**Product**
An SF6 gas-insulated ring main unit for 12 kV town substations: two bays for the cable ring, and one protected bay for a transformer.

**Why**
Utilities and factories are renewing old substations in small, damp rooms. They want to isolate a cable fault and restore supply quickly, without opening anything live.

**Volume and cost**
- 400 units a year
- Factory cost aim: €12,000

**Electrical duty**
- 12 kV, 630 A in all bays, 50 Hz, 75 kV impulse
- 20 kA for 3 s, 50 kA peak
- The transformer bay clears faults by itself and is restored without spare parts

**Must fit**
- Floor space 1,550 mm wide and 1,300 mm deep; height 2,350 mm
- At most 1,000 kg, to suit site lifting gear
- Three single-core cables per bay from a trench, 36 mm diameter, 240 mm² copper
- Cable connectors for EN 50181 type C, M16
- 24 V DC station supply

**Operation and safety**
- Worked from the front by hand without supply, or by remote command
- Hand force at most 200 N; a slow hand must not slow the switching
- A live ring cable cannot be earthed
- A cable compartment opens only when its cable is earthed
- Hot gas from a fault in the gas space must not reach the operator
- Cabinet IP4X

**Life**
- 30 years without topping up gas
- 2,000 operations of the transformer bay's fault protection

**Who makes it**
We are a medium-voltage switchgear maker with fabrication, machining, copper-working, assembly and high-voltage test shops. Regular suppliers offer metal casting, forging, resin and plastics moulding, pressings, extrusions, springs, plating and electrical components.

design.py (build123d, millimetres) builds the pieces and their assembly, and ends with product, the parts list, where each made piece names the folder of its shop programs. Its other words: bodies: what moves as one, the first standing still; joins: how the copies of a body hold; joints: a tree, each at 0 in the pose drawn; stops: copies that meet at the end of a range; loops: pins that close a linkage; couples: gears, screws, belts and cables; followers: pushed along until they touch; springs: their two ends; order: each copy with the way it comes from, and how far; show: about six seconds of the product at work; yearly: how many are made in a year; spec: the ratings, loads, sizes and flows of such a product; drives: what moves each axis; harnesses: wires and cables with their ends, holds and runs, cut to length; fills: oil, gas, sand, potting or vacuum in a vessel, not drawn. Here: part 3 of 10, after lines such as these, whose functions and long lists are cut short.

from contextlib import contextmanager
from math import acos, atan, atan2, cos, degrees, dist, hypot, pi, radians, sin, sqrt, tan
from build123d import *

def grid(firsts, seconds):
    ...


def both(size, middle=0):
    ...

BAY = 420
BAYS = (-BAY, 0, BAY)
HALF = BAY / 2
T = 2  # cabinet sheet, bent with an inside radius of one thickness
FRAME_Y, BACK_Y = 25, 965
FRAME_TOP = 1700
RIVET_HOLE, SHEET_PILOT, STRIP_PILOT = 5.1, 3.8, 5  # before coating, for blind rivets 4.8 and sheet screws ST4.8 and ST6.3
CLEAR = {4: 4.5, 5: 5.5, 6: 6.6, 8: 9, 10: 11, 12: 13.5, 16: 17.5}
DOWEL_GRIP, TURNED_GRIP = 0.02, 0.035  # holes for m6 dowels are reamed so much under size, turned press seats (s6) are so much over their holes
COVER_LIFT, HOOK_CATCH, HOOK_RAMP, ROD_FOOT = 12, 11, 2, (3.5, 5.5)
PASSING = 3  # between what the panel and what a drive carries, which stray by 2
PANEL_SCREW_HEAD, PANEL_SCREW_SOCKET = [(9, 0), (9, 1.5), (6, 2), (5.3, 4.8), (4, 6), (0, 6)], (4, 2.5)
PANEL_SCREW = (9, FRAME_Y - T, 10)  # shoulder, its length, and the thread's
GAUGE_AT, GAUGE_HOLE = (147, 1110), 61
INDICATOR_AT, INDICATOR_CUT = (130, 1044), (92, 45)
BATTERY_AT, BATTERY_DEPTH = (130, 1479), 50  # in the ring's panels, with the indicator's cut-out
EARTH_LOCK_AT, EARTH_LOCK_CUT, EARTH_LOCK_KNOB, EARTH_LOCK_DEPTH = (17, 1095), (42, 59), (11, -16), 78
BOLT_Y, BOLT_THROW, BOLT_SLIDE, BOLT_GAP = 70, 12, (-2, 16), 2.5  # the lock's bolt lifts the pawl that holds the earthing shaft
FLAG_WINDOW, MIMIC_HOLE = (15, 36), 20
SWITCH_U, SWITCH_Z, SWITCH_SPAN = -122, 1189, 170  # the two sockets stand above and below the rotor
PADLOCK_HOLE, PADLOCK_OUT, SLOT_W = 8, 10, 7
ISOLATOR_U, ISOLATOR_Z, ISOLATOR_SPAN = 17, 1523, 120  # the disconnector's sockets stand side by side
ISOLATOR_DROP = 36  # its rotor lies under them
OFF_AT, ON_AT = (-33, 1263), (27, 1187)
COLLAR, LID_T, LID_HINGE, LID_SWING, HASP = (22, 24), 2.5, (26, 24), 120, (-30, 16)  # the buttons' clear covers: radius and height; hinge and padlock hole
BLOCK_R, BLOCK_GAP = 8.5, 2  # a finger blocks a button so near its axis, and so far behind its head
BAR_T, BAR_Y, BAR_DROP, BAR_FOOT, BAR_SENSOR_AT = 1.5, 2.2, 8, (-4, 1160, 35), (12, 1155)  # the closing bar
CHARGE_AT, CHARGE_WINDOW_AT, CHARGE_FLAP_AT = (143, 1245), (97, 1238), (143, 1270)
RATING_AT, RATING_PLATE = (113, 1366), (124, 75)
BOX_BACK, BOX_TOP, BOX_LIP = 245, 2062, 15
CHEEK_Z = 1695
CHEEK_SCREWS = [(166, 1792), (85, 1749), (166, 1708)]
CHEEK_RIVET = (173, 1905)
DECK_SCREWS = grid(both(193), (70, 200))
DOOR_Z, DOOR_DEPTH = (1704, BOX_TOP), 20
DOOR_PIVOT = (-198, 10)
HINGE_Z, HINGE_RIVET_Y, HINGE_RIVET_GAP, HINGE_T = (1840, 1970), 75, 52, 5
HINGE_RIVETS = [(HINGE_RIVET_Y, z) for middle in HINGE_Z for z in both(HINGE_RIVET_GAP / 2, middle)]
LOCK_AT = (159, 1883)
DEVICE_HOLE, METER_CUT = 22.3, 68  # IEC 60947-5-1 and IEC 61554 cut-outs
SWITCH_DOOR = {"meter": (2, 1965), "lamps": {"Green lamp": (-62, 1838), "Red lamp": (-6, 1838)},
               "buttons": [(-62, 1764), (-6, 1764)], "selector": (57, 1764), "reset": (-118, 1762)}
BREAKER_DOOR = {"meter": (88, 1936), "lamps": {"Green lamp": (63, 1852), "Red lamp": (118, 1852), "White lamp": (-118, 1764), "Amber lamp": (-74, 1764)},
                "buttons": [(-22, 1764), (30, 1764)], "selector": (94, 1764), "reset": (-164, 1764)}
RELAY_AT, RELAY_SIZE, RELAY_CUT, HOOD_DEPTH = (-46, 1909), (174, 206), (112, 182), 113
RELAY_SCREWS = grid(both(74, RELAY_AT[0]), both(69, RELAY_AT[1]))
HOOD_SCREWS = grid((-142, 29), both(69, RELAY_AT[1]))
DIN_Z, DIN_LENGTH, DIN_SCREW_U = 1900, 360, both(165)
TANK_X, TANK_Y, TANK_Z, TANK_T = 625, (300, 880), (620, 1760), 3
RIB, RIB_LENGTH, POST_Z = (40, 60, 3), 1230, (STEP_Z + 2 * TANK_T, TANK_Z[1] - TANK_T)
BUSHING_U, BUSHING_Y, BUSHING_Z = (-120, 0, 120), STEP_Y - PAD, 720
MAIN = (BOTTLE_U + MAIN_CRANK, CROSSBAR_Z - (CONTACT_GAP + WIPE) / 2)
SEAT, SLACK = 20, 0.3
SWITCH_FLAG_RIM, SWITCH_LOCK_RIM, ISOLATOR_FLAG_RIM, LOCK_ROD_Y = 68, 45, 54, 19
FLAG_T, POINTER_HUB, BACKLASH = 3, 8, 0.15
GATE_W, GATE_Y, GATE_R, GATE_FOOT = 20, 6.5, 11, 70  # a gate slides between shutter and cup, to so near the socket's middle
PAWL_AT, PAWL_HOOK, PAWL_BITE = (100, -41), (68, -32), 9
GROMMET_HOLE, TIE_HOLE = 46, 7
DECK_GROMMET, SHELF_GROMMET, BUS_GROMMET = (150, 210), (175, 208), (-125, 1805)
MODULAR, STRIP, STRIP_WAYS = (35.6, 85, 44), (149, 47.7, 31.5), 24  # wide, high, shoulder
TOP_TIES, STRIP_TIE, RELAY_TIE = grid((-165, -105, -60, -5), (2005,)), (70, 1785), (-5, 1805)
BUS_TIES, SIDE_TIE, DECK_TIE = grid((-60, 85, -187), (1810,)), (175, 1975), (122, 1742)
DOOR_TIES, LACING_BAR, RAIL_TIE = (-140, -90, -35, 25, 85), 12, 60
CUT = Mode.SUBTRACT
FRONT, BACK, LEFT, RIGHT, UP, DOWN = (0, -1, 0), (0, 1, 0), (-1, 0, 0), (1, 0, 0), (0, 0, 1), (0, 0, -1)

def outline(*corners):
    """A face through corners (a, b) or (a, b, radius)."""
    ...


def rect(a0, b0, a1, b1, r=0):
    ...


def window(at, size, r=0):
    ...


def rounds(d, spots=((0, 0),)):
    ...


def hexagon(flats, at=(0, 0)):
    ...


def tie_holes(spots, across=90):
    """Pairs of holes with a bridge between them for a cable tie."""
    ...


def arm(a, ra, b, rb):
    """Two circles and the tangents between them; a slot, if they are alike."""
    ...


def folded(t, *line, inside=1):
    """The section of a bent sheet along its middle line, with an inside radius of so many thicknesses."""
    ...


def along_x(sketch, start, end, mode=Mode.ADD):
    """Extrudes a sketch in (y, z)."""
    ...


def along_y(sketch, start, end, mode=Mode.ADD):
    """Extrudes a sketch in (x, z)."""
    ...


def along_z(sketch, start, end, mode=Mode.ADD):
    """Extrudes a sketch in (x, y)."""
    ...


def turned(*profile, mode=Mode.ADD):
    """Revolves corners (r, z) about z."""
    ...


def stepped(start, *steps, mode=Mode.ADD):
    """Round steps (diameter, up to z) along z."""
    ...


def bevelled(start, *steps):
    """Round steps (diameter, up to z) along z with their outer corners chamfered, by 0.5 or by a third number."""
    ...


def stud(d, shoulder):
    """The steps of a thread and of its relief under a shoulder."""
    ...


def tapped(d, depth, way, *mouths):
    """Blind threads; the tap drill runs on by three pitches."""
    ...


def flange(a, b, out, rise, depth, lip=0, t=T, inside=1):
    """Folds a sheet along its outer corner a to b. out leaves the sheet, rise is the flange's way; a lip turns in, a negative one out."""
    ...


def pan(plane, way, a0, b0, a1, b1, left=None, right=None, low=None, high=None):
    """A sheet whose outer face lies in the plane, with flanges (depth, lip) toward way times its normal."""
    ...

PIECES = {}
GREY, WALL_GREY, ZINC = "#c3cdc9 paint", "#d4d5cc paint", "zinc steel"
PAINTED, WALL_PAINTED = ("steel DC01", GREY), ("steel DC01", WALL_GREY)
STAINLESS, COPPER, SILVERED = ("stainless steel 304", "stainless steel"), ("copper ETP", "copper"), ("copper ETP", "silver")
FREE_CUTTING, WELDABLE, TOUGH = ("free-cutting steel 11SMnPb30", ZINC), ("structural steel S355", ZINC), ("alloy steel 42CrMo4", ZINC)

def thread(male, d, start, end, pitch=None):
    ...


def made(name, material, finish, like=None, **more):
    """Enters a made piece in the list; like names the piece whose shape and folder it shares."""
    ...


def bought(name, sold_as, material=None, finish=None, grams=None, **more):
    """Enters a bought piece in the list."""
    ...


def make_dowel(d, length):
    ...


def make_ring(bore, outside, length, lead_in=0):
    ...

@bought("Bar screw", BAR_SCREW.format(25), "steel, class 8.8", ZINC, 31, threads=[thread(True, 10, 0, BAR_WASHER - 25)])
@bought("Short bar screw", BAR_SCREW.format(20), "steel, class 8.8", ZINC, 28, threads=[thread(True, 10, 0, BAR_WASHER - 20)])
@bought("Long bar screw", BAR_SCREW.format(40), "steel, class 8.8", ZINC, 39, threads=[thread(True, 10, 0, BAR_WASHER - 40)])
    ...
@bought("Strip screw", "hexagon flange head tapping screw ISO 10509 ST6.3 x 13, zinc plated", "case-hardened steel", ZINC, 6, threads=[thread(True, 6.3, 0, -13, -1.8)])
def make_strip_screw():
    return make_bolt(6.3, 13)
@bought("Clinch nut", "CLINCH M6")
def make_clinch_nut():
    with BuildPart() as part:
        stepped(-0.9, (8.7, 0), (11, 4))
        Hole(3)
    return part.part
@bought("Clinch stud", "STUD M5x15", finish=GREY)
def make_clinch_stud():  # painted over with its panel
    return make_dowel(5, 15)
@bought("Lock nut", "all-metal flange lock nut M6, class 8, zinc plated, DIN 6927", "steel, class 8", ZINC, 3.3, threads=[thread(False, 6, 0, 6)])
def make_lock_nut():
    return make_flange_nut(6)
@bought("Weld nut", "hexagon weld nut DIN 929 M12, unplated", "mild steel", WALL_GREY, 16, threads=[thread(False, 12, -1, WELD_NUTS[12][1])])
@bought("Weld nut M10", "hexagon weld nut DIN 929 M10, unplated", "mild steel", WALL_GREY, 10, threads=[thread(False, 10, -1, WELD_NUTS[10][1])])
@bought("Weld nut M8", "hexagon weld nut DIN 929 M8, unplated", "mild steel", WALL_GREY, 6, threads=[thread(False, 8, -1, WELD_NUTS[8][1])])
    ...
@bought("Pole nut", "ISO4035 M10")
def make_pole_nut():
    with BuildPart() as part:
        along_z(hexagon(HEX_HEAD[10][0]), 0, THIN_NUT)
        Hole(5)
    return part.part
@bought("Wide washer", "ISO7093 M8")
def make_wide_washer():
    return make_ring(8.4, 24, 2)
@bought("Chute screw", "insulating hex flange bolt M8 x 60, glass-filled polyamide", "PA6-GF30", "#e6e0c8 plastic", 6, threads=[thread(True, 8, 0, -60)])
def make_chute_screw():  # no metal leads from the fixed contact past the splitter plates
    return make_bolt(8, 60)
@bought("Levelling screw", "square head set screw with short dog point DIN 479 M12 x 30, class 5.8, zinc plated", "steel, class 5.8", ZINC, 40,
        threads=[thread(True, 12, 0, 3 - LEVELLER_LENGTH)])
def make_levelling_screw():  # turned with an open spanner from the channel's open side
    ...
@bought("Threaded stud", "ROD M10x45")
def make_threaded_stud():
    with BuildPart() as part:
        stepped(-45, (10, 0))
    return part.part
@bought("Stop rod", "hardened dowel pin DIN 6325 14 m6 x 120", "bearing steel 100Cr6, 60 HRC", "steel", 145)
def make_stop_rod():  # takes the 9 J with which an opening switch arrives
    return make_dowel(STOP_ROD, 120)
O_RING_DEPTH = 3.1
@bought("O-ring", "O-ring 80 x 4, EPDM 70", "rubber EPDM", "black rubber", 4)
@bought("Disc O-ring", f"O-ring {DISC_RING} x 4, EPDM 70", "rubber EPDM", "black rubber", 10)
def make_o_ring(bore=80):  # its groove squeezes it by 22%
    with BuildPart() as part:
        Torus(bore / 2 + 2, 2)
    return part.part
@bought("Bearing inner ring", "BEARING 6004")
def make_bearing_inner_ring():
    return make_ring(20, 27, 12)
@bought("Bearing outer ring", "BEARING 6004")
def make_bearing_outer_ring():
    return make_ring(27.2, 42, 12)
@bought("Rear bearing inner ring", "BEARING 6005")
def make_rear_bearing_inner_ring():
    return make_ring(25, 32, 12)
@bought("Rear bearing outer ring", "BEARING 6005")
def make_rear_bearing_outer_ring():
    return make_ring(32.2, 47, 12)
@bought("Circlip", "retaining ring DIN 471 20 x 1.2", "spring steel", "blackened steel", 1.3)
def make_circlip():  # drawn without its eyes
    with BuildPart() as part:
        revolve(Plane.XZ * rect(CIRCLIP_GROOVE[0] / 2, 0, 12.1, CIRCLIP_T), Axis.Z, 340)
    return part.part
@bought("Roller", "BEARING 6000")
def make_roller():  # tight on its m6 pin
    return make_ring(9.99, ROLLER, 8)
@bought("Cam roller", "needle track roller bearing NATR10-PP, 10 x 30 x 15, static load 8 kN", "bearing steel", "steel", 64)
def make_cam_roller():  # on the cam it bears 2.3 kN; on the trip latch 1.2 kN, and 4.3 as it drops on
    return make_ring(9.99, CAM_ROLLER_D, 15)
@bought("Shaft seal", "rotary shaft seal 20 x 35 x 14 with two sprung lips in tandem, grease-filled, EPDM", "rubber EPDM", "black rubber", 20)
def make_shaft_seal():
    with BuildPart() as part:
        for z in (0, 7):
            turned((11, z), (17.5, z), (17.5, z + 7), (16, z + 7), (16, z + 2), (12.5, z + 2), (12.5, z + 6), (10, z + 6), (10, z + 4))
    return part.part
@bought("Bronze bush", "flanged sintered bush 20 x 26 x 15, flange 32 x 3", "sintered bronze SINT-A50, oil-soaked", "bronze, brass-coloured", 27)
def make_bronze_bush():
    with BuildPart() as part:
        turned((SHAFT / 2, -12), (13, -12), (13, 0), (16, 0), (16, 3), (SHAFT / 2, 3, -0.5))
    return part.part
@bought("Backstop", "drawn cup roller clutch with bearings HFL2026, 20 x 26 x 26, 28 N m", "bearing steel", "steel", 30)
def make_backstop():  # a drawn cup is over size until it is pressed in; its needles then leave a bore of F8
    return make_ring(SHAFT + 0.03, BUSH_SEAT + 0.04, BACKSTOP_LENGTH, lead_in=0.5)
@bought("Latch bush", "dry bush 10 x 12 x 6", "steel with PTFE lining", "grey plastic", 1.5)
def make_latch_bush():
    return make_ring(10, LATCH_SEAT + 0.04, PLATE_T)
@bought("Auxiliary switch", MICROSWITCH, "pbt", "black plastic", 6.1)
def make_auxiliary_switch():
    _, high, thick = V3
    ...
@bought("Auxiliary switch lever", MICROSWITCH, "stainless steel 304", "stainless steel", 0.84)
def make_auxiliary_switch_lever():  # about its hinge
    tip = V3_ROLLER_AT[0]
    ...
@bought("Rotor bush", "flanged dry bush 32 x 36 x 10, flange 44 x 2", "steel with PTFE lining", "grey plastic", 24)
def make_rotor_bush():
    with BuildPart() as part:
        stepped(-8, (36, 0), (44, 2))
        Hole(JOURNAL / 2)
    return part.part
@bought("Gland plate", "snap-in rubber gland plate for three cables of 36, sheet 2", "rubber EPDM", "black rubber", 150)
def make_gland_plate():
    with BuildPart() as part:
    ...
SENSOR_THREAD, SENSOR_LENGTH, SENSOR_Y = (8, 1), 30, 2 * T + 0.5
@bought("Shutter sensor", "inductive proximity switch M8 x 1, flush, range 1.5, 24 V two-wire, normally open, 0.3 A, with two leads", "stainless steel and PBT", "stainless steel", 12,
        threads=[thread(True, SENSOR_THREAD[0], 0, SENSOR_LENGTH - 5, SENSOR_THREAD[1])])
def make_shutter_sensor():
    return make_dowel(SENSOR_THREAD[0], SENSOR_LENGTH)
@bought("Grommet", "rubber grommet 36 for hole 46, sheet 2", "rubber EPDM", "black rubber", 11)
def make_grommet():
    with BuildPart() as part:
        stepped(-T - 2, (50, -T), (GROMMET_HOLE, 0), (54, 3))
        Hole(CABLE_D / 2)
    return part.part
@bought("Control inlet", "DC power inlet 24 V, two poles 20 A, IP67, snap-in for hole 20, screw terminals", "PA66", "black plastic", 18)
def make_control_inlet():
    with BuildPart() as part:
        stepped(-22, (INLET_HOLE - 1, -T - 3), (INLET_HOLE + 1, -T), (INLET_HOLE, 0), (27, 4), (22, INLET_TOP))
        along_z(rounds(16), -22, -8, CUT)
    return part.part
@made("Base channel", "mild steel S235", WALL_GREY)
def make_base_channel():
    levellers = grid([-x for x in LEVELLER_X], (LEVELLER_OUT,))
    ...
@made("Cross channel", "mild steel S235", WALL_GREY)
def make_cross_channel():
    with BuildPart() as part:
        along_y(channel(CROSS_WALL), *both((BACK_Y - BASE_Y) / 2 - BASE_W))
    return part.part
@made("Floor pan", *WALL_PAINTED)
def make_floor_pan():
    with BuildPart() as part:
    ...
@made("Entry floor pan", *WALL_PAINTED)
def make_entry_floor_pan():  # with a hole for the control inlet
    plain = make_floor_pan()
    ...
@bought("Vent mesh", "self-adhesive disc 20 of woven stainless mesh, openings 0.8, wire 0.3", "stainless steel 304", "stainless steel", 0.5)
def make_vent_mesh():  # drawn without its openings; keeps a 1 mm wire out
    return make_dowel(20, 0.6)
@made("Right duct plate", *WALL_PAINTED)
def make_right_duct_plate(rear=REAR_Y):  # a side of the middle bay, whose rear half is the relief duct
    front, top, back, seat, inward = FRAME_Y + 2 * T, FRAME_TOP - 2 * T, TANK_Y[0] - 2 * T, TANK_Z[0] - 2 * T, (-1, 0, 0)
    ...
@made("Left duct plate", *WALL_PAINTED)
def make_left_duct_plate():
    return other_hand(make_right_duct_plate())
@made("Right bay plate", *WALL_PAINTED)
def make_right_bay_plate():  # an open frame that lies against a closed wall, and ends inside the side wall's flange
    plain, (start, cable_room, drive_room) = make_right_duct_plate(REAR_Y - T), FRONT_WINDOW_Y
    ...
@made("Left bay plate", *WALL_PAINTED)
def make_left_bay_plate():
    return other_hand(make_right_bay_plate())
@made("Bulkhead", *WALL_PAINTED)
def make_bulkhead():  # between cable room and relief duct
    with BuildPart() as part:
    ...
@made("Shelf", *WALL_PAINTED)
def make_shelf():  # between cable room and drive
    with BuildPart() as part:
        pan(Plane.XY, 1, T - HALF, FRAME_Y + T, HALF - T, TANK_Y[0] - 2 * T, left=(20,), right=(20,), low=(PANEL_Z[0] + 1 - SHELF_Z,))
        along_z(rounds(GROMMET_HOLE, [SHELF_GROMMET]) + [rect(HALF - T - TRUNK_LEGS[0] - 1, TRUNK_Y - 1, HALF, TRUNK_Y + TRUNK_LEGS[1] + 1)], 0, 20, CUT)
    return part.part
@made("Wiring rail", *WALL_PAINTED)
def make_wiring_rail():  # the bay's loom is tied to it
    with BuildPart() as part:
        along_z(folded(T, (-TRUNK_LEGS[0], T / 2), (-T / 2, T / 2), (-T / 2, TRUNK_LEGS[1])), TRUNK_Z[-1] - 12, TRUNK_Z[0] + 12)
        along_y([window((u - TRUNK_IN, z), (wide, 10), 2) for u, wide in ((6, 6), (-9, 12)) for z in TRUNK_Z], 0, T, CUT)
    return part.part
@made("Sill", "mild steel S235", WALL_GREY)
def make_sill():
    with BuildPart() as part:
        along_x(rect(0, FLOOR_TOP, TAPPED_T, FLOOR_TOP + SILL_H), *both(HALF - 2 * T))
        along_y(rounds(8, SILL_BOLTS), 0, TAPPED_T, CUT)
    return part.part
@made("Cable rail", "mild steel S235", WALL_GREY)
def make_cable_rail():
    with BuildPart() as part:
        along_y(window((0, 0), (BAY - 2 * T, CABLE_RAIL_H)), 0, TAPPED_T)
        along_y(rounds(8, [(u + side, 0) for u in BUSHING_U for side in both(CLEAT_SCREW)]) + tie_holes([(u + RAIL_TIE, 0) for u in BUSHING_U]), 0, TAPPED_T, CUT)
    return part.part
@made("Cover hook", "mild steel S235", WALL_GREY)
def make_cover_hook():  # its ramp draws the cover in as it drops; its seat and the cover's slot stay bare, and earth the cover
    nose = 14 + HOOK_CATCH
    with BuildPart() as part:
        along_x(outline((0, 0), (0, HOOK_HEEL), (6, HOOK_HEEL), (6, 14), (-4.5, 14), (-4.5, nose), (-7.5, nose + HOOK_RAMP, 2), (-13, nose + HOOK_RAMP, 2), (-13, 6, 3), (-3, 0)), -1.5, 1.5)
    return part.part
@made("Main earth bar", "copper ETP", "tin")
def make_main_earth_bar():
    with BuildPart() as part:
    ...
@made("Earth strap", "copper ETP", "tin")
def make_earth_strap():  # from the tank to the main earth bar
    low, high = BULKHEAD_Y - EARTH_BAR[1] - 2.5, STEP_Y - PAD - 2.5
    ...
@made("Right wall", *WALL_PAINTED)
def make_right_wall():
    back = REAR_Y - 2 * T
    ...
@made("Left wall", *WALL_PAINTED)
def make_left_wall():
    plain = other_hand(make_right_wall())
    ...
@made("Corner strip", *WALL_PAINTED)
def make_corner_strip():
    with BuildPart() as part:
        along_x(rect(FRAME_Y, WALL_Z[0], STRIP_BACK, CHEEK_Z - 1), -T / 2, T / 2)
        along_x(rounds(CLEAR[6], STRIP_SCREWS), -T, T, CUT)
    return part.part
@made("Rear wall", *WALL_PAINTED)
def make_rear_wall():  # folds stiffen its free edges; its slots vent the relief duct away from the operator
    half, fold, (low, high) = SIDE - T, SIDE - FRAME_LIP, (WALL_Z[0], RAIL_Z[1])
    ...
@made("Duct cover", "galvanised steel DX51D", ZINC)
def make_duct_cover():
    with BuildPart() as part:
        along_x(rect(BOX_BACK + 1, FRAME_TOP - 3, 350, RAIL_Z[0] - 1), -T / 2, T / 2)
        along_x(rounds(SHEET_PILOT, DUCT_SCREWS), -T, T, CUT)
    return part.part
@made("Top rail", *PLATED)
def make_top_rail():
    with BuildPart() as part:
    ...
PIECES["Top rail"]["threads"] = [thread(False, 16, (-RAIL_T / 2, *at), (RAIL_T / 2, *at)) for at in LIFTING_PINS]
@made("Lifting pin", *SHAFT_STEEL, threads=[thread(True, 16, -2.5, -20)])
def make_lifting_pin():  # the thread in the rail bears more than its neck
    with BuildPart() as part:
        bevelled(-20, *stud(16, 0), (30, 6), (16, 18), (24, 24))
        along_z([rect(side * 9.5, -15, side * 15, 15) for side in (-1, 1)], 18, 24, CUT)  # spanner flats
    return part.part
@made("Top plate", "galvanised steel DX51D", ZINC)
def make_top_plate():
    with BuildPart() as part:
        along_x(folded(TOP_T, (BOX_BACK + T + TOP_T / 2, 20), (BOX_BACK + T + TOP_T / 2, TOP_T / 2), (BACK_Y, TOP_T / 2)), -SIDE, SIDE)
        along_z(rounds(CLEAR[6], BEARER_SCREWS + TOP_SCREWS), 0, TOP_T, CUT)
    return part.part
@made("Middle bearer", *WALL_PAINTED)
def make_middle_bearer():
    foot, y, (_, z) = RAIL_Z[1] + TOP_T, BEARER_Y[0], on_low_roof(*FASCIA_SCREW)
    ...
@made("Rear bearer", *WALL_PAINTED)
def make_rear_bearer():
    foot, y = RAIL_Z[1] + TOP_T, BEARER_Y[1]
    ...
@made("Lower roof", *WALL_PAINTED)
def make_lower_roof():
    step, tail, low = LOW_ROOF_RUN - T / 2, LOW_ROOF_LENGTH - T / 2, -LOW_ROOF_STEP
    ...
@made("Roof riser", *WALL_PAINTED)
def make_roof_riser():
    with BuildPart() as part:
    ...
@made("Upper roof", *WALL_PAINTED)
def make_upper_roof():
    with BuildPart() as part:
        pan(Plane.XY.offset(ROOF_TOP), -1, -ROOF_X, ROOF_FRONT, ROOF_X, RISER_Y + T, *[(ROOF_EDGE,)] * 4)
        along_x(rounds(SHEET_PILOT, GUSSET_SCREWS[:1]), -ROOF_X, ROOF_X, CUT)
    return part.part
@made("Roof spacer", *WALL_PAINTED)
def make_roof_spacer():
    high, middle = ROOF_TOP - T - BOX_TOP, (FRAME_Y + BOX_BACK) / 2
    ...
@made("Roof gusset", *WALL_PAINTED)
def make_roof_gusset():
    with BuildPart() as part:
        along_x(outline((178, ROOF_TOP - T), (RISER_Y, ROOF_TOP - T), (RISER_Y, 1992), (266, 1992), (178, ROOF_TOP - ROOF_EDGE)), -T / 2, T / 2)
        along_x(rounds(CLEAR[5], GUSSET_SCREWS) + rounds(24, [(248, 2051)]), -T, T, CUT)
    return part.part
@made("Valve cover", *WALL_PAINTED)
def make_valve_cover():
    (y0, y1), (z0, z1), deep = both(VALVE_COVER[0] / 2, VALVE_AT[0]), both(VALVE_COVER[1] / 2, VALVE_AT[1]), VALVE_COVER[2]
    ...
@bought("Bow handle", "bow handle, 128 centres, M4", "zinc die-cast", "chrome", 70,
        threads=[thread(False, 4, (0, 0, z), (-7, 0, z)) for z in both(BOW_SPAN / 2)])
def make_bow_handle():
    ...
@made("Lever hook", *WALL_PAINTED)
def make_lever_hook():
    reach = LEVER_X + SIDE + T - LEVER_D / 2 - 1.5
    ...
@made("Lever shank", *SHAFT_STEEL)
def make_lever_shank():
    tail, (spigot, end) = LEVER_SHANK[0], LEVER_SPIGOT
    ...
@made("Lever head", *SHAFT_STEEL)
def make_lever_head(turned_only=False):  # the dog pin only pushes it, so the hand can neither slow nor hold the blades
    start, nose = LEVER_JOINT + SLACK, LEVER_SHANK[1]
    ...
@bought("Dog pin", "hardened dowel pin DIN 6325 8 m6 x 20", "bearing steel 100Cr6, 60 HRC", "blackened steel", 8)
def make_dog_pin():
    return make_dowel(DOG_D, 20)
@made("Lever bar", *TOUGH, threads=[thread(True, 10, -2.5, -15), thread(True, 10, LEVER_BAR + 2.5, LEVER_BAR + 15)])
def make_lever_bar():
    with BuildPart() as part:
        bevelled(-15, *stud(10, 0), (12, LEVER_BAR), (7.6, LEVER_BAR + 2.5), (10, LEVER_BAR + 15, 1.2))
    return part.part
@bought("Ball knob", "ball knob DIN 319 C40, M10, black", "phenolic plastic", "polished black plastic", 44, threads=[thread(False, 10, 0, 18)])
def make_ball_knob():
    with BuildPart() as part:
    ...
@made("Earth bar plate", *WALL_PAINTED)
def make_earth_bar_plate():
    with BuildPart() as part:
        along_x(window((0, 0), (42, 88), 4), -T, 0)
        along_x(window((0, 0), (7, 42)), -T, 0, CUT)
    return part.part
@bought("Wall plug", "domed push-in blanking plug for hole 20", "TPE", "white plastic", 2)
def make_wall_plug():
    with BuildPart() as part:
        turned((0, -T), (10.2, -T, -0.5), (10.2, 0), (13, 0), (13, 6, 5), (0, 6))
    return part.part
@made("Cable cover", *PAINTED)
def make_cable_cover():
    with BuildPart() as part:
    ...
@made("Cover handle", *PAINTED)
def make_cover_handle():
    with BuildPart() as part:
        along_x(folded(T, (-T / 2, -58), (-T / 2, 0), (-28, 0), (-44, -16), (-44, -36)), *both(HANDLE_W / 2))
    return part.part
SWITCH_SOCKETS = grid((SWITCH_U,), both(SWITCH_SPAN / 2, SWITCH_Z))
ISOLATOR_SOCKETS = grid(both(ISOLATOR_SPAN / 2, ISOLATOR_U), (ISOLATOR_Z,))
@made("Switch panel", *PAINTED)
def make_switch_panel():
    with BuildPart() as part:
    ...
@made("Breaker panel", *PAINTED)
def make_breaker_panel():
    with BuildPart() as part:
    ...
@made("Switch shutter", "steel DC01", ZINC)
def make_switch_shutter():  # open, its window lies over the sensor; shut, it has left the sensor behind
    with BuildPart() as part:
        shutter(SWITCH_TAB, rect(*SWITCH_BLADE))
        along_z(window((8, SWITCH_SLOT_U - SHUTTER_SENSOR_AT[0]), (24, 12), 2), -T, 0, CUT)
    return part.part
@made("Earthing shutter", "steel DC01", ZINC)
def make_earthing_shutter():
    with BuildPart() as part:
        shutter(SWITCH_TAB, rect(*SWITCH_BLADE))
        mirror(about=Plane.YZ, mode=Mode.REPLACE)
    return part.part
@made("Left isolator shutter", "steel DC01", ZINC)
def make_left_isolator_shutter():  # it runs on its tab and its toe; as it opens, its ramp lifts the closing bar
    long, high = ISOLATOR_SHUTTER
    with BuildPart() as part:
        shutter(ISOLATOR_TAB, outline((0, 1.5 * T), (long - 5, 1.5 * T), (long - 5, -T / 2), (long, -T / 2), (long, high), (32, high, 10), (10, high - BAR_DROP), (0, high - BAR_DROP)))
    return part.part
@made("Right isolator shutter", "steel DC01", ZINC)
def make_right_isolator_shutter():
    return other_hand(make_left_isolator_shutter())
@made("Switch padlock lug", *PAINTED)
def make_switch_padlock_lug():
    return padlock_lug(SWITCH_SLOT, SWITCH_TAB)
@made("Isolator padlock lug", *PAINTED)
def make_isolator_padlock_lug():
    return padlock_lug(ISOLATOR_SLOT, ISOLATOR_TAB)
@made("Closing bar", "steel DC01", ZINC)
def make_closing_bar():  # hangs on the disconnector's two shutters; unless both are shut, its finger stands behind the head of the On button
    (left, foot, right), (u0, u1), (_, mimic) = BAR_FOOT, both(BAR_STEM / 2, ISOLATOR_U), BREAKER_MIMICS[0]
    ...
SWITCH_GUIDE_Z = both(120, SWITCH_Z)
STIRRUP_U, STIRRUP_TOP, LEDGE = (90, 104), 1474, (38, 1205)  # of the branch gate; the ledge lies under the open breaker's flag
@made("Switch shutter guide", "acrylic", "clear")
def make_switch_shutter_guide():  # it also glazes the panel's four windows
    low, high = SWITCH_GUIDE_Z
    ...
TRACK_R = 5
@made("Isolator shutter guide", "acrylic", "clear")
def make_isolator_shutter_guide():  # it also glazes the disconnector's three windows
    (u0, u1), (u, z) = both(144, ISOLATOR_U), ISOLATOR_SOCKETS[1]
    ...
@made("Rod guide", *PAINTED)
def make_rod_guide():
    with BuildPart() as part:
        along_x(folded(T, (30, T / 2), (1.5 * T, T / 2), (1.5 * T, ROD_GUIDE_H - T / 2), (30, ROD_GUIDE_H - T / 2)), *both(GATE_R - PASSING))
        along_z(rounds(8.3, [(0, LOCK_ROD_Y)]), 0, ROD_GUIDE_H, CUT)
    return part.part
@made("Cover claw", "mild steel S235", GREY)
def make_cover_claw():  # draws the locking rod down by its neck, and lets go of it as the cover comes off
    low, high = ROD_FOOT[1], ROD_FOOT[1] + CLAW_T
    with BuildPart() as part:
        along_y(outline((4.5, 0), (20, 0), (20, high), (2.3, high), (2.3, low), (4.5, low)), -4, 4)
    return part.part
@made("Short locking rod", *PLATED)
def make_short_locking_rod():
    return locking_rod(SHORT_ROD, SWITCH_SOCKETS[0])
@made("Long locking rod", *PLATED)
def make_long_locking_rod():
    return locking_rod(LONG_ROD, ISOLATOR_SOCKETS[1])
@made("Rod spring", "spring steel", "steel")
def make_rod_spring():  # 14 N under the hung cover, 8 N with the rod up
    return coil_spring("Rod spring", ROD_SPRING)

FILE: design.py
def gate_foot(level, top, left, right):
    """A gate's sheet, with a flange that takes the locking rod."""
    along_x(folded(FLAG_T, (LOCK_ROD_Y + 9, level + FLAG_T / 2), (GATE_Y, level + FLAG_T / 2), (GATE_Y, top)), left, right)


@made("Socket gate", "steel DC01", ZINC)
def make_socket_gate():  # rises with the locking rod until its shoulders meet the guide, and keeps the lever out of the earthing socket
    shoulder = SWITCH_GUIDE_Z[0] - SWITCH_SOCKETS[0][1] - COVER_LIFT
    with BuildPart() as part:
        gate_foot(-GATE_FOOT, shoulder, *both(GATE_W / 2 + 6))
        along_y(rect(-GATE_W / 2, shoulder, GATE_W / 2, -GATE_R - COVER_LIFT), *both(FLAG_T / 2, GATE_Y))
        along_z(rounds(7, [(0, LOCK_ROD_Y)]), *both(FLAG_T, -GATE_FOOT), CUT)
    return part.part


# The branch is earthed through its breaker. The open breaker's flag lies on this gate's ledge, and so keeps the cover down;
# with the cover off, its finger stands behind the head of the Off button
@made("Branch gate", "steel DC01", ZINC)
def make_branch_gate():
    (u, z), (inner, outer), (tip, ledge) = ISOLATOR_SOCKETS[1], STIRRUP_U, LEDGE
    (left, right), (f0, f1), finger = (u - GATE_R + PASSING, u + GATE_W / 2), both(8, OFF_AT[0]), OFF_AT[1] - BLOCK_R - COVER_LIFT
    low, high, knee = ledge + 8, ledge + 22, 1350
    with BuildPart() as part:
        gate_foot(z - GATE_FOOT, z - GATE_R - COVER_LIFT, left, right)
        gate_foot(ledge - FLAG_T, high, tip, right)
        along_y(outline((f0, low, 4), (right, low), (right, knee), (outer, knee + 22), (outer, STIRRUP_TOP), (u, STIRRUP_TOP), (u, STIRRUP_TOP - 14), (inner, STIRRUP_TOP - 14),
                        (inner, knee + 30), (left, knee), (left, high), (f1, high), (f1, finger, 2), (f0, finger, 2)), *both(FLAG_T / 2, GATE_Y))
        along_y(Pos(u, z - COVER_LIFT) * Rot(0, 0, 90) * hexagon(2 * GATE_R), *both(FLAG_T, GATE_Y), CUT)  # clears the corner of the shaft's hexagon
        along_z(rounds(7, [(u, LOCK_ROD_Y)]), *both(FLAG_T, z - GATE_FOOT), CUT)
        along_z(rounds(8.2, [(u, LOCK_ROD_Y)]), *both(FLAG_T, ledge), CUT)
    return part.part


@made("Charging flap", *PAINTED)
def make_charging_flap():
    with BuildPart() as part:
        along_z(arm((0, CHARGE_AT[1] - CHARGE_FLAP_AT[1]), 22, (0, 0), 9), 0, T)
        Hole(2.6)
    return part.part


@bought("Wave washer", "DIN137 M5")
def make_wave_washer():
    return make_ring(5.3, 11, 0.5)


@made("Panel grip", "aluminium 6061-T6", "aluminium")
def make_panel_grip():
    with BuildPart() as part:
        turned((0, 0), (5.5, 0), (5.5, 14), (10, 24), (10, 44, 5), (0, 44))
        tapped(6, 14, UP, (0, 0, 0))
    return part.part


@made("Rating plate", *STAINLESS)
def make_rating_plate():
    with BuildPart() as part:
        along_z(window((0, 0), RATING_PLATE, 4), 0, 0.8)
        along_z(rounds(4, grid(*[both(size / 2 - 6) for size in RATING_PLATE])), 0, 0.8, CUT)
    return part.part


BUTTON_COVER = "clear push-button cover for hole 32, self-adhesive, with hinged lid and padlock hasp"


def hasp(start, end, top, root):
    along_x(outline((root, HASP[1] - 8), (HASP[0] - 8, HASP[1] - 8, 6), (HASP[0] - 8, top, 6), (root, top)), start, end)
    along_x(rounds(PADLOCK_HOLE, [HASP]), start, end, CUT)


@bought("Button collar", BUTTON_COVER, "PC", "clear", 16)
def make_button_collar():  # 2 of play all round takes up what panel and drive stray from each other
    (r, high), (pin, _) = COLLAR, LID_HINGE
    with BuildPart() as part:
        turned((14, -T), (15.95, -T), (15.95, 0), (r, 0), (r, high), (r - 3, high), (r - 3, 4), (14, 4))
        for side in (-1, 1):
            along_x(outline((r - 3, high - 10), (pin + 4, high - 10, 3), (pin + 4, high + 4, 3), (r, high + 4, 3), (r, high - 1), (r - 3, high - 1)), 6 * side, 9 * side)
        along_x(rounds(3, [LID_HINGE]), -6, 6)
        hasp(0.2, 3.2, high - 0.5, 2 - r)
    return part.part


@bought("Button lid", BUTTON_COVER, "PC", "clear", 7)
def make_button_lid():  # padlocked over the Off button, it keeps the earth on the branch cable
    (r, high), (pin, _) = COLLAR, LID_HINGE
    heel = pin + (pin - r) / sin(radians(LID_SWING - 90))
    with BuildPart() as part:
        stepped(high, (2 * r, high + LID_T))
        along_z(rect(-5.8, -r - 2, 5.8, heel), high, high + LID_T)
        along_x(rounds(7, [LID_HINGE]), -5.8, 5.8)
        along_x(rounds(3.2, [LID_HINGE]), -6, 6, CUT)
        hasp(-3.2, -0.2, high + LID_T, -r - 1.5)
    return part.part


PANE, PANE_T = (-92, 1140, 113, 1320), 10
# Tracks (u, z, u, z) and their depths, of the closing bar's foot and of the branch gate
PANE_TRACKS = [((BAR_FOOT[0] - SLACK, PANE[1] - 12, BAR_FOOT[2] + SLACK, LEDGE[1] + 6), T), ((OFF_AT[0] - 10, LEDGE[1] - 10, 90, PANE[3] + 12), GATE_Y + FLAG_T / 2 + SLACK - T)]


@made("Mimic window", "acrylic", "clear")
def make_mimic_window():  # one pane behind the breaker's three windows; it guides and backs the two fingers that block the buttons
    with BuildPart() as part:
        along_y(rect(*PANE, 4), T, T + PANE_T)
        for track, deep in PANE_TRACKS:
            along_y(rect(*track, TRACK_R), T, T + deep, CUT)
        along_y(rounds(29, [OFF_AT, ON_AT]) + rounds(SENSOR_THREAD[0], [BAR_SENSOR_AT]), T, T + PANE_T, CUT)
        along_y(rect(LEDGE[0] - 1, LEDGE[1] - FLAG_T - 1, 88, LEDGE[1] + FLAG_T + COVER_LIFT + 1), T, T + PANE_T, CUT)
    return part.part


@made("Panel screw", "cold-heading steel C10C", "nickel", threads=[thread(True, 6, -PANEL_SCREW[1] - 1, -sum(PANEL_SCREW[1:]))])
def make_panel_screw():  # its shoulder clamps the panel's lip to the frame, so the face stays flat
    (shoulder, length, tip), (flats, floor) = PANEL_SCREW, PANEL_SCREW_SOCKET
    with BuildPart() as part:
        stepped(-length - tip, (6, -length - 1), (5.35, -length), (shoulder, 0))
        turned((0, 0), *PANEL_SCREW_HEAD)
        along_z(hexagon(flats), floor, PANEL_SCREW_HEAD[-1][1], CUT)
    return part.part


def clip_in_case(cut, depth):
    """An instrument's case behind z = 0, with a spring barb near each corner that catches behind the sheet."""
    along_z(window((0, 0), (cut[0] - 0.6, cut[1] - 0.6)), -depth, 0)
    for middle in both(cut[1] / 2 - 8):
        along_y([outline((side * (cut[0] / 2 - 0.3), -T), (side * (cut[0] / 2 + 0.5), -T), (side * (cut[0] / 2 - 0.3), -T - 4)) for side in (-1, 1)], *both(3, middle))


@bought("Voltage indicator", "capacitive voltage indicator 96 x 48, three phases, 24 V 1 W, with lock contact", "PC V0", "#1c2836 plastic", 150)
def make_voltage_indicator():
    with BuildPart() as part:
        along_z(window((0, 0), (96, 50), 2), 0, 7)
        clip_in_case(INDICATOR_CUT, 50)
        along_z([window((-12, 6), (52, 14))] + rounds(4, grid((-30, -18, -6, 6), (-12,))), 5, 7, CUT)
    return part.part


@bought("Indicator display", PIECES["Voltage indicator"]["bought"], "PC", "#c4d0d8 plastic", 1)
def make_indicator_display():
    with BuildPart() as part:
        along_z(window((-12, 6), (51, 13)), 5, 6.5)
    return part.part


@bought("Battery unit", "battery unit 96 x 48, eight lithium cells CR123A, 24 V 1.4 Ah, changed from the front, with a button that puts them on for 5 minutes in place of the supply",
        "PC V0", "#1c2836 plastic", 250)
def make_battery_unit():  # feeds indicator and earthing lock when the station's supply has failed
    with BuildPart() as part:
        along_z(window((0, 0), (96, 50), 2), 0, 7)
        clip_in_case(INDICATOR_CUT, BATTERY_DEPTH)
        along_z(window((-12, 0), (66, 38), 2), 7, 8)
        along_z(rounds(12, [(35, 0)]), 7, 9)
    return part.part


@bought("Earthing lock", "electromagnetic interlock 24 V 3 W, with release button and sprung slide knob, which is latched while the coil is dead", "PA6", "#b4bcbc plastic", 260)
def make_earthing_lock():
    (knob, level), line = EARTH_LOCK_KNOB, [(EARTH_LOCK_KNOB[1], -BOLT_Y)]
    with BuildPart() as part:
        along_z(window((0, 0), (48, 65), 2), 0, 3)
        clip_in_case(EARTH_LOCK_CUT, EARTH_LOCK_DEPTH)
        along_z([arm((-16, level), 3, (16, level), 3)] + rounds(5, [(-10, 11)]), 1, 3, CUT)
        along_z(arm((knob - BOLT_THROW, level), 2.6, (knob, level), 2.6), -BOLT_Y, 1, CUT)
        along_x(rounds(10.1, line), BOLT_SLIDE[0] - BOLT_THROW, BOLT_SLIDE[1], CUT)
        along_x(rounds(8.2, line), -EARTH_LOCK_CUT[0] / 2, 0, CUT)
    return part.part


@bought("Earthing lock button", PIECES["Earthing lock"]["bought"], "PC", "#8a1230 plastic", 1)
def make_earthing_lock_button():
    return make_dowel(11, 4)


@bought("Earthing lock knob", PIECES["Earthing lock"]["bought"], "zinc die-cast", "black plastic", 12,
        threads=[thread(False, 6, *[(BOLT_SLIDE[0] + deep, EARTH_LOCK_KNOB[1], -BOLT_Y) for deep in (0, 10)])])
def make_earthing_lock_knob():
    line = [(EARTH_LOCK_KNOB[1], -BOLT_Y)]
    with BuildPart() as part:
        along_x(rounds(10, line), *BOLT_SLIDE)
        along_z(rounds(5, [EARTH_LOCK_KNOB]), -BOLT_Y, 3.2)
        along_z(rounds(13, [EARTH_LOCK_KNOB]), 3.2, 17)
        along_x(rounds(6, line), BOLT_SLIDE[0], BOLT_SLIDE[0] + 10, CUT)
    return part.part


@made("Earthing bolt", *FREE_CUTTING, threads=[thread(True, 6, -1.5, -8)])
def make_earthing_bolt():
    with BuildPart() as part:
        bevelled(-8, *stud(6, 0), (8, EARTH_LOCK_AT[0] + BOLT_SLIDE[0] - SWITCH_U - PAWL_AT[0] - BOLT_GAP))
    return part.part


@bought("Counter", "operation counter 24 V 1 W, snap-in for hole 20", "ABS", "black plastic", 35)
def make_counter():
    neck = MIMIC_HOLE / 2
    with BuildPart() as part:
        along_z(window((0, 0), (26, 26), 2), -34, -T)
        turned((0, -T), (neck, -T), (neck, 0), (neck + 0.4, 0), (neck - 0.5, 1.5), (0, 1.5))
    return part.part


# ---------------------------------------------------------------- low-voltage boxes and doors
@made("Box shell", *WALL_PAINTED)
def make_box_shell():
    half = [(HALF - BOX_LIP, FRAME_Y + T / 2), (HALF - T / 2, FRAME_Y + T / 2), (HALF - T / 2, BOX_BACK - T / 2)]
    with BuildPart() as part:
        along_z(folded(T, *half, *[(-u, y) for u, y in half[::-1]]), FRAME_TOP, BOX_TOP)
        along_x(rounds(RIVET_HOLE, [*HINGE_RIVETS, CHEEK_RIVET]) + rounds(SHEET_PILOT, CHEEK_SCREWS), -HALF, HALF, CUT)
        along_y(rounds(SHEET_PILOT, grid(DIN_SCREW_U, (DIN_Z,))) + rounds(GROMMET_HOLE, [BUS_GROMMET]), BOX_BACK - T, BOX_BACK, CUT)
        along_y(tie_holes([*TOP_TIES, *BUS_TIES, RELAY_TIE]) + tie_holes([STRIP_TIE], 0) + tie_holes([DECK_TIE], 60), BOX_BACK - T, BOX_BACK, CUT)
    return part.part


@made("Box lid", *WALL_PAINTED)
def make_box_lid():
    with BuildPart() as part:
        pan(Plane.XY, 1, 2 * T - HALF, FRAME_Y + T, HALF - 2 * T, BOX_BACK - T, low=(18,), high=(18,))
        along_z(rounds(CLEAR[5], DECK_SCREWS), 0, T, CUT)
    return part.part


@made("Box deck", *WALL_PAINTED)
def make_box_deck():  # the bay's loom comes up through it
    plain = make_box_lid()
    with BuildPart() as part:
        add(plain)
        along_z(rounds(GROMMET_HOLE, [DECK_GROMMET]), 0, T, CUT)
    return part.part


@made("Box cheek", *WALL_PAINTED)
def make_box_cheek():
    with BuildPart() as part:
        along_x(rect(FRAME_Y, CHEEK_Z, BOX_BACK, BOX_TOP), -T / 2, T / 2)
        along_x(rounds(RIVET_HOLE, [*HINGE_RIVETS, CHEEK_RIVET]) + rounds(CLEAR[5], CHEEK_SCREWS), -T, T, CUT)
    return part.part

@made("Hinge bracket", *WELDABLE)
def make_hinge_bracket():  # about the door's pivot; its neck stops the open door, and the door's loom is tied under its foot
    wall, leaf = T - HALF - DOOR_PIVOT[0], HINGE_RIVET_Y - DOOR_PIVOT[1]
    with BuildPart() as part:
        along_z(outline((-6, -6, 5.5), (22, -6, 4), (22, 25), (26, leaf - 13), (26, leaf + 13, 4), (wall + 2.5 * HINGE_T, leaf + 13), (wall + 2.5 * HINGE_T, leaf - 13),
                        (10, 25), (10, 6), (-6, 6, 5.5)), 0, HINGE_T)
        flange((wall, leaf - 13, 0), (wall, leaf + 13, 0), (-1, 0, 0), (0, 0, 1), HINGE_RIVET_GAP + 28, t=HINGE_T, inside=1.5)
        along_z(rounds(6.2) + [window((17, leaf - 5), (6, 10), 2)], 0, HINGE_T, CUT)
        along_x(rounds(RIVET_HOLE, grid((leaf,), (18, 18 + HINGE_RIVET_GAP))), wall, wall + HINGE_T, CUT)
    return part.part


@made("Hinge lug", "mild steel S235", GREY)
def make_hinge_lug():
    with BuildPart() as part:
        along_z(outline((-6, T - DOOR_PIVOT[1]), (24, T - DOOR_PIVOT[1]), (24, -4), (5, 6, 4), (-6, 6, 5)), 0, 5)
        Hole((6 - DOWEL_GRIP) / 2)
    return part.part


@made("Lacing lug", "mild steel S235", GREY)
def make_lacing_lug():  # the lower lug runs on across the door, and the door's loom is tied to it
    lug, face, ties = make_hinge_lug(), T - DOOR_PIVOT[1], [u - DOOR_PIVOT[0] for u in DOOR_TIES]
    with BuildPart() as part:
        add(lug)
        along_z(rect(6, face, ties[-1] + 15, face + LACING_BAR), 0, 5)
        along_z([window((u, face), (12, LACING_BAR + 2), 2) for u in ties], 0, 5, CUT)
    return part.part


def door_blank(layout):
    """The lock draws its deeper right flange against the box"""
    pan(Plane.XZ, -1, T - HALF, DOOR_Z[0], HALF - T, DOOR_Z[1], (DOOR_DEPTH,), (FRAME_Y - 0.2,), (DOOR_DEPTH,), (DOOR_DEPTH,))
    along_y(rounds(DEVICE_HOLE, [*layout["lamps"].values(), *layout["buttons"], layout["selector"]]) + rounds(16.2, [layout["reset"]])
            + [window(layout["meter"], (METER_CUT, METER_CUT))], 0, T, CUT)
    along_y((rounds(19.2, [LOCK_AT])[0] & window(LOCK_AT, (20, 16.2))).faces()[0], 0, T, CUT)


@made("Switch door", *PAINTED)
def make_switch_door():
    with BuildPart() as part:
        door_blank(SWITCH_DOOR)
    return part.part


@made("Breaker door", *PAINTED)
def make_breaker_door():
    with BuildPart() as part:
        door_blank(BREAKER_DOOR)
        along_y([window(RELAY_AT, RELAY_CUT, 2)] + rounds(SHEET_PILOT, HOOD_SCREWS[:2]) + rounds(CLEAR[5], HOOD_SCREWS[2:]), 0, T, CUT)
    return part.part


@made("Relay hood", *WALL_PAINTED)
def make_relay_hood():
    (u0, u1), (z0, z1) = both(RELAY_SIZE[0] / 2, RELAY_AT[0]), both(RELAY_SIZE[1] / 2, RELAY_AT[1])
    with BuildPart() as part:
        pan(Plane.XZ.offset(HOOD_DEPTH), -1, u0, z0, u1, z1, (HOOD_DEPTH, -16), (HOOD_DEPTH, 20), (HOOD_DEPTH,), (HOOD_DEPTH,))
        along_y([window(RELAY_AT, RELAY_CUT, 2)] + rounds(SHEET_PILOT, RELAY_SCREWS), -HOOD_DEPTH, T - HOOD_DEPTH, CUT)
        along_y(rounds(CLEAR[5], HOOD_SCREWS[:2]) + rounds(SHEET_PILOT, HOOD_SCREWS[2:]), -T, 0, CUT)
    return part.part


RELAY = "overcurrent and earth-fault protection relay, 24 V 8 W, fixed screw terminals"


@bought("Relay", RELAY, "PC V0 with boards", "#d9dcd6 plastic", 2200)
def make_relay():
    with BuildPart() as part:
        along_z(window((0, 0), RELAY_SIZE, 3), 0, 3)
        along_z(window((2, 0), (116, RELAY_SIZE[1]), 5), 3, 12)
        chamfer(part.edges().group_by(Axis.Z)[-1], 2)
        along_z(window((0, 0), (RELAY_CUT[0] - 2, RELAY_CUT[1] - 2), 3), -140, 0)
        along_z(rounds(CLEAR[5], [(u - RELAY_AT[0], z - RELAY_AT[1]) for u, z in RELAY_SCREWS]), 0, 3, CUT)
        along_z([window((-9, 36), (66, 70), 2)] + rounds(4, grid((42,), range(12, 70, 11))), 10, 12, CUT)
        along_z([window((2, z), (80, 2)) for z in both(88)], 11, 12, CUT)
        along_z(rounds(7, grid(both(50, 2), both(95))), 8, 12, CUT)  # the sunk screws of its bezel
        along_z(rounds(8, grid((-33,), both(8, -40)) + [(38, -40)]), 12, 13)
    return part.part


@bought("Relay display", RELAY, "glass", "#3f6470 plastic", 20)
def make_relay_display():
    with BuildPart() as part:
        along_z(window((-9, 36), (58, 62), 2), 10, 11)
    return part.part


@bought("Relay keypad", RELAY, "polyester", "#5b8fc4 plastic", 3)
def make_relay_keypad():
    with BuildPart() as part:
        along_z(arm((-22, -40), 5, (18, -40), 5), 12, 13)
        along_z(arm((-2, -59), 4, (-2, -21), 4), 12, 13)
    return part.part


@bought("Meter", "panel meter 72 x 72, three-phase current, 24 V 2 W, fixed screw terminals", "PC V0", "#2c3550 plastic", 116)
def make_meter():
    with BuildPart() as part:
        along_z(window((0, 0), (72, 72), 2), 0, 6)
        clip_in_case((METER_CUT, METER_CUT), 45)
        along_z([window((0, 4), (56, 50))] + rounds(5, grid((-21, -7, 7, 21), (-28,))), 3, 6, CUT)
    return part.part


@bought("Meter display", PIECES["Meter"]["bought"], "PC", "#2a3f96 plastic", 2)
def make_meter_display():
    with BuildPart() as part:
        along_z(window((0, 4), (55, 49)), 3, 5.6)
    return part.part


LAMP = "signal lamp 22 mm, LED, 24 V AC/DC, {}, screw terminals"
DEVICE_THREAD = [thread(True, 22, 0, -16, 1.5)]


@bought("Green lamp", LAMP.format("green"), "PC", "#0c8a5c plastic", 17, threads=DEVICE_THREAD)
@bought("Red lamp", LAMP.format("red"), "PC", "#c4122c plastic", 17, threads=DEVICE_THREAD)
@bought("Amber lamp", LAMP.format("yellow"), "PC", "#d87a14 plastic", 17, threads=DEVICE_THREAD)
@bought("White lamp", LAMP.format("white"), "PC", "white plastic", 17, threads=DEVICE_THREAD)
def make_lamp():
    with BuildPart() as part:
        turned((0, -42), (10, -42), (10, -16), (11, -16), (11, 0), (14.5, 0), (14.5, 3), (13.5, 3), (13.5, 12, 4), (0, 12))
        along_z([window((x, 0), (10, 13)) for x in both(6)], -42, -33, CUT)
    return part.part


@bought("Ring nut", "ring nut M22 x 1.5 for panel devices", "PA6", "black plastic", 2, threads=[thread(False, 22, 0, 5, 1.5)])
def make_ring_nut():
    return make_ring(22, 29, 5)


PUSH_BUTTON = "push button 22 mm, momentary, 1 NO, 24 V 3 A, screw terminals"


@bought("Push button", PUSH_BUTTON, "PA66", "chrome", 30, threads=DEVICE_THREAD)
def make_push_button():
    with BuildPart() as part:
        turned((0, -48), (10, -48), (10, -16), (11, -16), (11, 0), (15, 0), (15, 9), (13, 11), (11.4, 11), (11.4, 1), (0, 1))
        along_z([window((x, 0), (10, 13)) for x in both(6)], -48, -39, CUT)
    return part.part


@bought("Red cap", PUSH_BUTTON, "PC", "#d0485a plastic", 3)
@bought("Green cap", PUSH_BUTTON, "PC", "#2f8f80 plastic", 3)
def make_cap():
    with BuildPart() as part:
        turned((0, 5), (11.25, 5), (11.25, 13, 1), (0, 13))
    return part.part


@bought("Button guard", "clear guard for 22 mm push button", "PC", "clear", 9)
def make_button_guard():
    with BuildPart() as part:
        turned((11.15, 0), (23, 0), (23, 14), (20, 20), (18.5, 20), (21.5, 13.5), (21.5, 1.5), (11.15, 1.5))
    return part.part


SELECTOR = "rotary cam switch 16 A, 3 positions 1-0-2, 2-pole, plate 48 x 54, single-hole mounting 22 mm"


@bought("Selector", SELECTOR, "PA66", "#9aa4ac plastic", 60, threads=DEVICE_THREAD)
def make_selector():
    with BuildPart() as part:
        along_z(window((0, 2), (48, 54), 3), 0, 5)
        along_z(window((0, 2), (43, 49), 2), 4, 5, CUT)
        stepped(-55, (20, -16), (22, 0))
        stepped(-10, (6.1, 5), mode=CUT)
    return part.part


@bought("Selector knob", SELECTOR, "PA66", "black plastic", 9)
def make_selector_knob():
    with BuildPart() as part:
        stepped(-10, (6, 4.2), (30, 9))
        along_z(arm((0, -13), 5, (0, 14), 3.5), 9, 24)
    return part.part


@bought("Reset button", "sealed piezo button 16 mm, 1 NO, 24 V 0.2 A", "aluminium", "aluminium", 14, threads=[thread(True, 16, 0, -14, 1)])
def make_reset_button():
    with BuildPart() as part:
        turned((0, -14), (8, -14), (8, 0), (11, 0), (11, 2), (9, 4), (7, 4), (6, 3), (0, 3))
    return part.part


@bought("Reset nut", "panel nut M16 x 1", "brass", "nickel", 3, threads=[thread(False, 16, 0, 3, 1)])
def make_reset_nut():
    with BuildPart() as part:
        along_z(hexagon(19), 0, 3)
        Hole(8)
    return part.part


EARTH_TAB_AT, PANEL_TAB_AT, EARTH_TAB = (-130, 1725), (105, 1000), (6.3, 0.8, 12)


@bought("Earth tab", "weld-on earthing tab 6.3 x 0.8", "coppered steel", "copper", 1)
def make_earth_tab():
    with BuildPart() as part:
        stepped(0, (8, 1))
        along_z(window((0, 0), EARTH_TAB), 0, EARTH_TAB[2])
    return part.part


@made("Legend plate", "acrylic", "black plastic")
def make_legend_plate():
    with BuildPart() as part:
        along_z(window((0, 0), (38, 14), 1), 0, 1.5)
    return part.part


CAM_LOCK = "wing-knob cam lock 19 x 27"


@bought("Lock barrel", CAM_LOCK, "zinc die-cast", "black paint", 26, threads=[thread(True, 19, 0, -26, 1)])
def make_lock_barrel():
    with BuildPart() as part:
        stepped(0.2 - FRAME_Y - T, (19, 0))
        along_z(window((0, 0), (20, 16)), -30, 0, Mode.INTERSECT)
        turned((0, 0), (14, 0), (14, 3), (12, 5), (0, 5))
        Hole(6.55)
    return part.part


@bought("Lock plug", CAM_LOCK, "zinc die-cast", "black paint", 35, threads=[thread(False, 5, -FRAME_Y - T, 10 - FRAME_Y - T)])
def make_lock_plug():
    grip = -FRAME_Y - T
    with BuildPart() as part:
        stepped(grip, (13, 5.1), (20, 9))
        along_x(outline((-10, 9), (10, 9), (18, 16, 3), (18, 27, 4), (-18, 27, 4), (-18, 16, 3)), -3, 3)
        stepped(grip, (5, grip + 10), mode=CUT)
    return part.part


@bought("Lock cam", "cam 45 for cam lock, with its screw M5", "zinc steel", ZINC, 12, threads=[thread(True, 5, 0, 8)])
def make_lock_cam():
    with BuildPart() as part:
        along_z(arm((0, 0), 8, (37, 0), 8), -2, 0)
        along_z(hexagon(8), -5, -2)
        stepped(0, (5, 8))
    return part.part


@bought("Lock barrel nut", "nut M19 x 1 for cam lock", "zinc steel", ZINC, 3, threads=[thread(False, 19, -T, -T - 3, 1)])
def make_lock_barrel_nut():
    with BuildPart() as part:
        along_z(hexagon(22), -T - 3, -T)
        Hole(9.5)
    return part.part


@bought("DIN rail", "DIN rail 35 x 7.5, 360 long", "zinc steel", ZINC, 125)
def make_din_rail():  # EN 60715
    half = [(13.5, 0), (13.5, 6.5), (17.5, 6.5), (17.5, 7.5), (12.5, 7.5), (12.5, 1)]
    with BuildPart() as part:
        along_x(outline(*half, *[(-y, z) for y, z in half[::-1]]), *both(DIN_LENGTH / 2))
        along_z(rounds(5.3, grid(DIN_SCREW_U, (0,))), 0, 1, CUT)
    return part.part


def rail_device(wide, high, shoulder, deep, nose, poles):
    """A device on a DIN foot, with a wire mouth above and below for each pole."""
    with BuildPart() as part:
        along_z(window((0, 0), (wide, high)), 2, 7.5 + shoulder)
        along_z(window((0, 0), (wide, nose)), 2, 7.5 + deep)
        along_x([rect(-16, 2, 16, 6.3), rect(-17.6, 6.3, 17.6, 7.5)], -wide, wide, CUT)
        along_z([window(((i + 0.5) * wide / poles - wide / 2, y), (0.55 * wide / poles, 16)) for i in range(poles) for y in both(high / 2)],
                0.55 * shoulder + 4, 0.55 * shoulder + 11, CUT)
    return part.part


@bought("Control breaker", "circuit breaker 2-pole C6 24 V DC", "PA66", "white plastic", 230)
def make_control_breaker():  # guards the 0.75 mm2 wires, which bear 6.8 A in a loom
    return rail_device(*MODULAR, 68, 45, 2)


@bought("Motor relay", "installation relay 24 V 16 A, 2 changeover contacts", "PA66", "grey plastic", 110)
def make_motor_relay():
    return rail_device(*MODULAR, 60, 45, 4)


@bought("Anti-pumping relay", "single-shot time relay 24 V 16 A, one pulse of 0.2 s for each command, 2 changeover contacts", "PA66", "grey plastic", 120)
def make_anti_pumping_relay():  # a command that stands closes the breaker only once
    return make_motor_relay()


@bought("Terminal strip", "rail terminal block 24 x 4 mm2 32 A, 1 to 4 and 5 to 8 bridged, 15 to 17 test terminals with shorting links to 18, 18 to 23 earthed to the rail, the others single",
        "PA66", "grey plastic", 240)
def make_terminal_strip():
    return rail_device(*STRIP, 42, 33, STRIP_WAYS)


# ---------------------------------------------------------------- gas tank
ROTORS = [(x + SWITCH_U, SWITCH_Z) for x in BAYS[:2]] + [(BAY + ISOLATOR_U, ISOLATOR_Z - ISOLATOR_DROP)]
SPINDLES = [*ROTORS, (BAY + MAIN[0], MAIN[1])]
BUSHINGS = [(x + u, BUSHING_Z) for x in BAYS for u in BUSHING_U]
GAUGES = [(x + GAUGE_AT[0], GAUGE_AT[1]) for x in BAYS]
INNER_X, INNER_Y, INNER_Z = TANK_X - TANK_T, (TANK_Y[0] + TANK_T, TANK_Y[1] - TANK_T), (TANK_Z[0] + TANK_T, TANK_Z[1] - TANK_T)
G_QUARTER, G_QUARTER_CORE = (13.16, 1.337), 11.8  # G1/4
O_RING_GROOVE = [(40, 0), (40, O_RING_DEPTH), (45.3, O_RING_DEPTH), (45.3, 0)]  # for 80 x 4
FLOOR_RIB_Y = 640
DESICCANT_AT = (-330, (FLOOR_RIB_Y + RIB[0] / 2 + INNER_Y[1]) / 2)
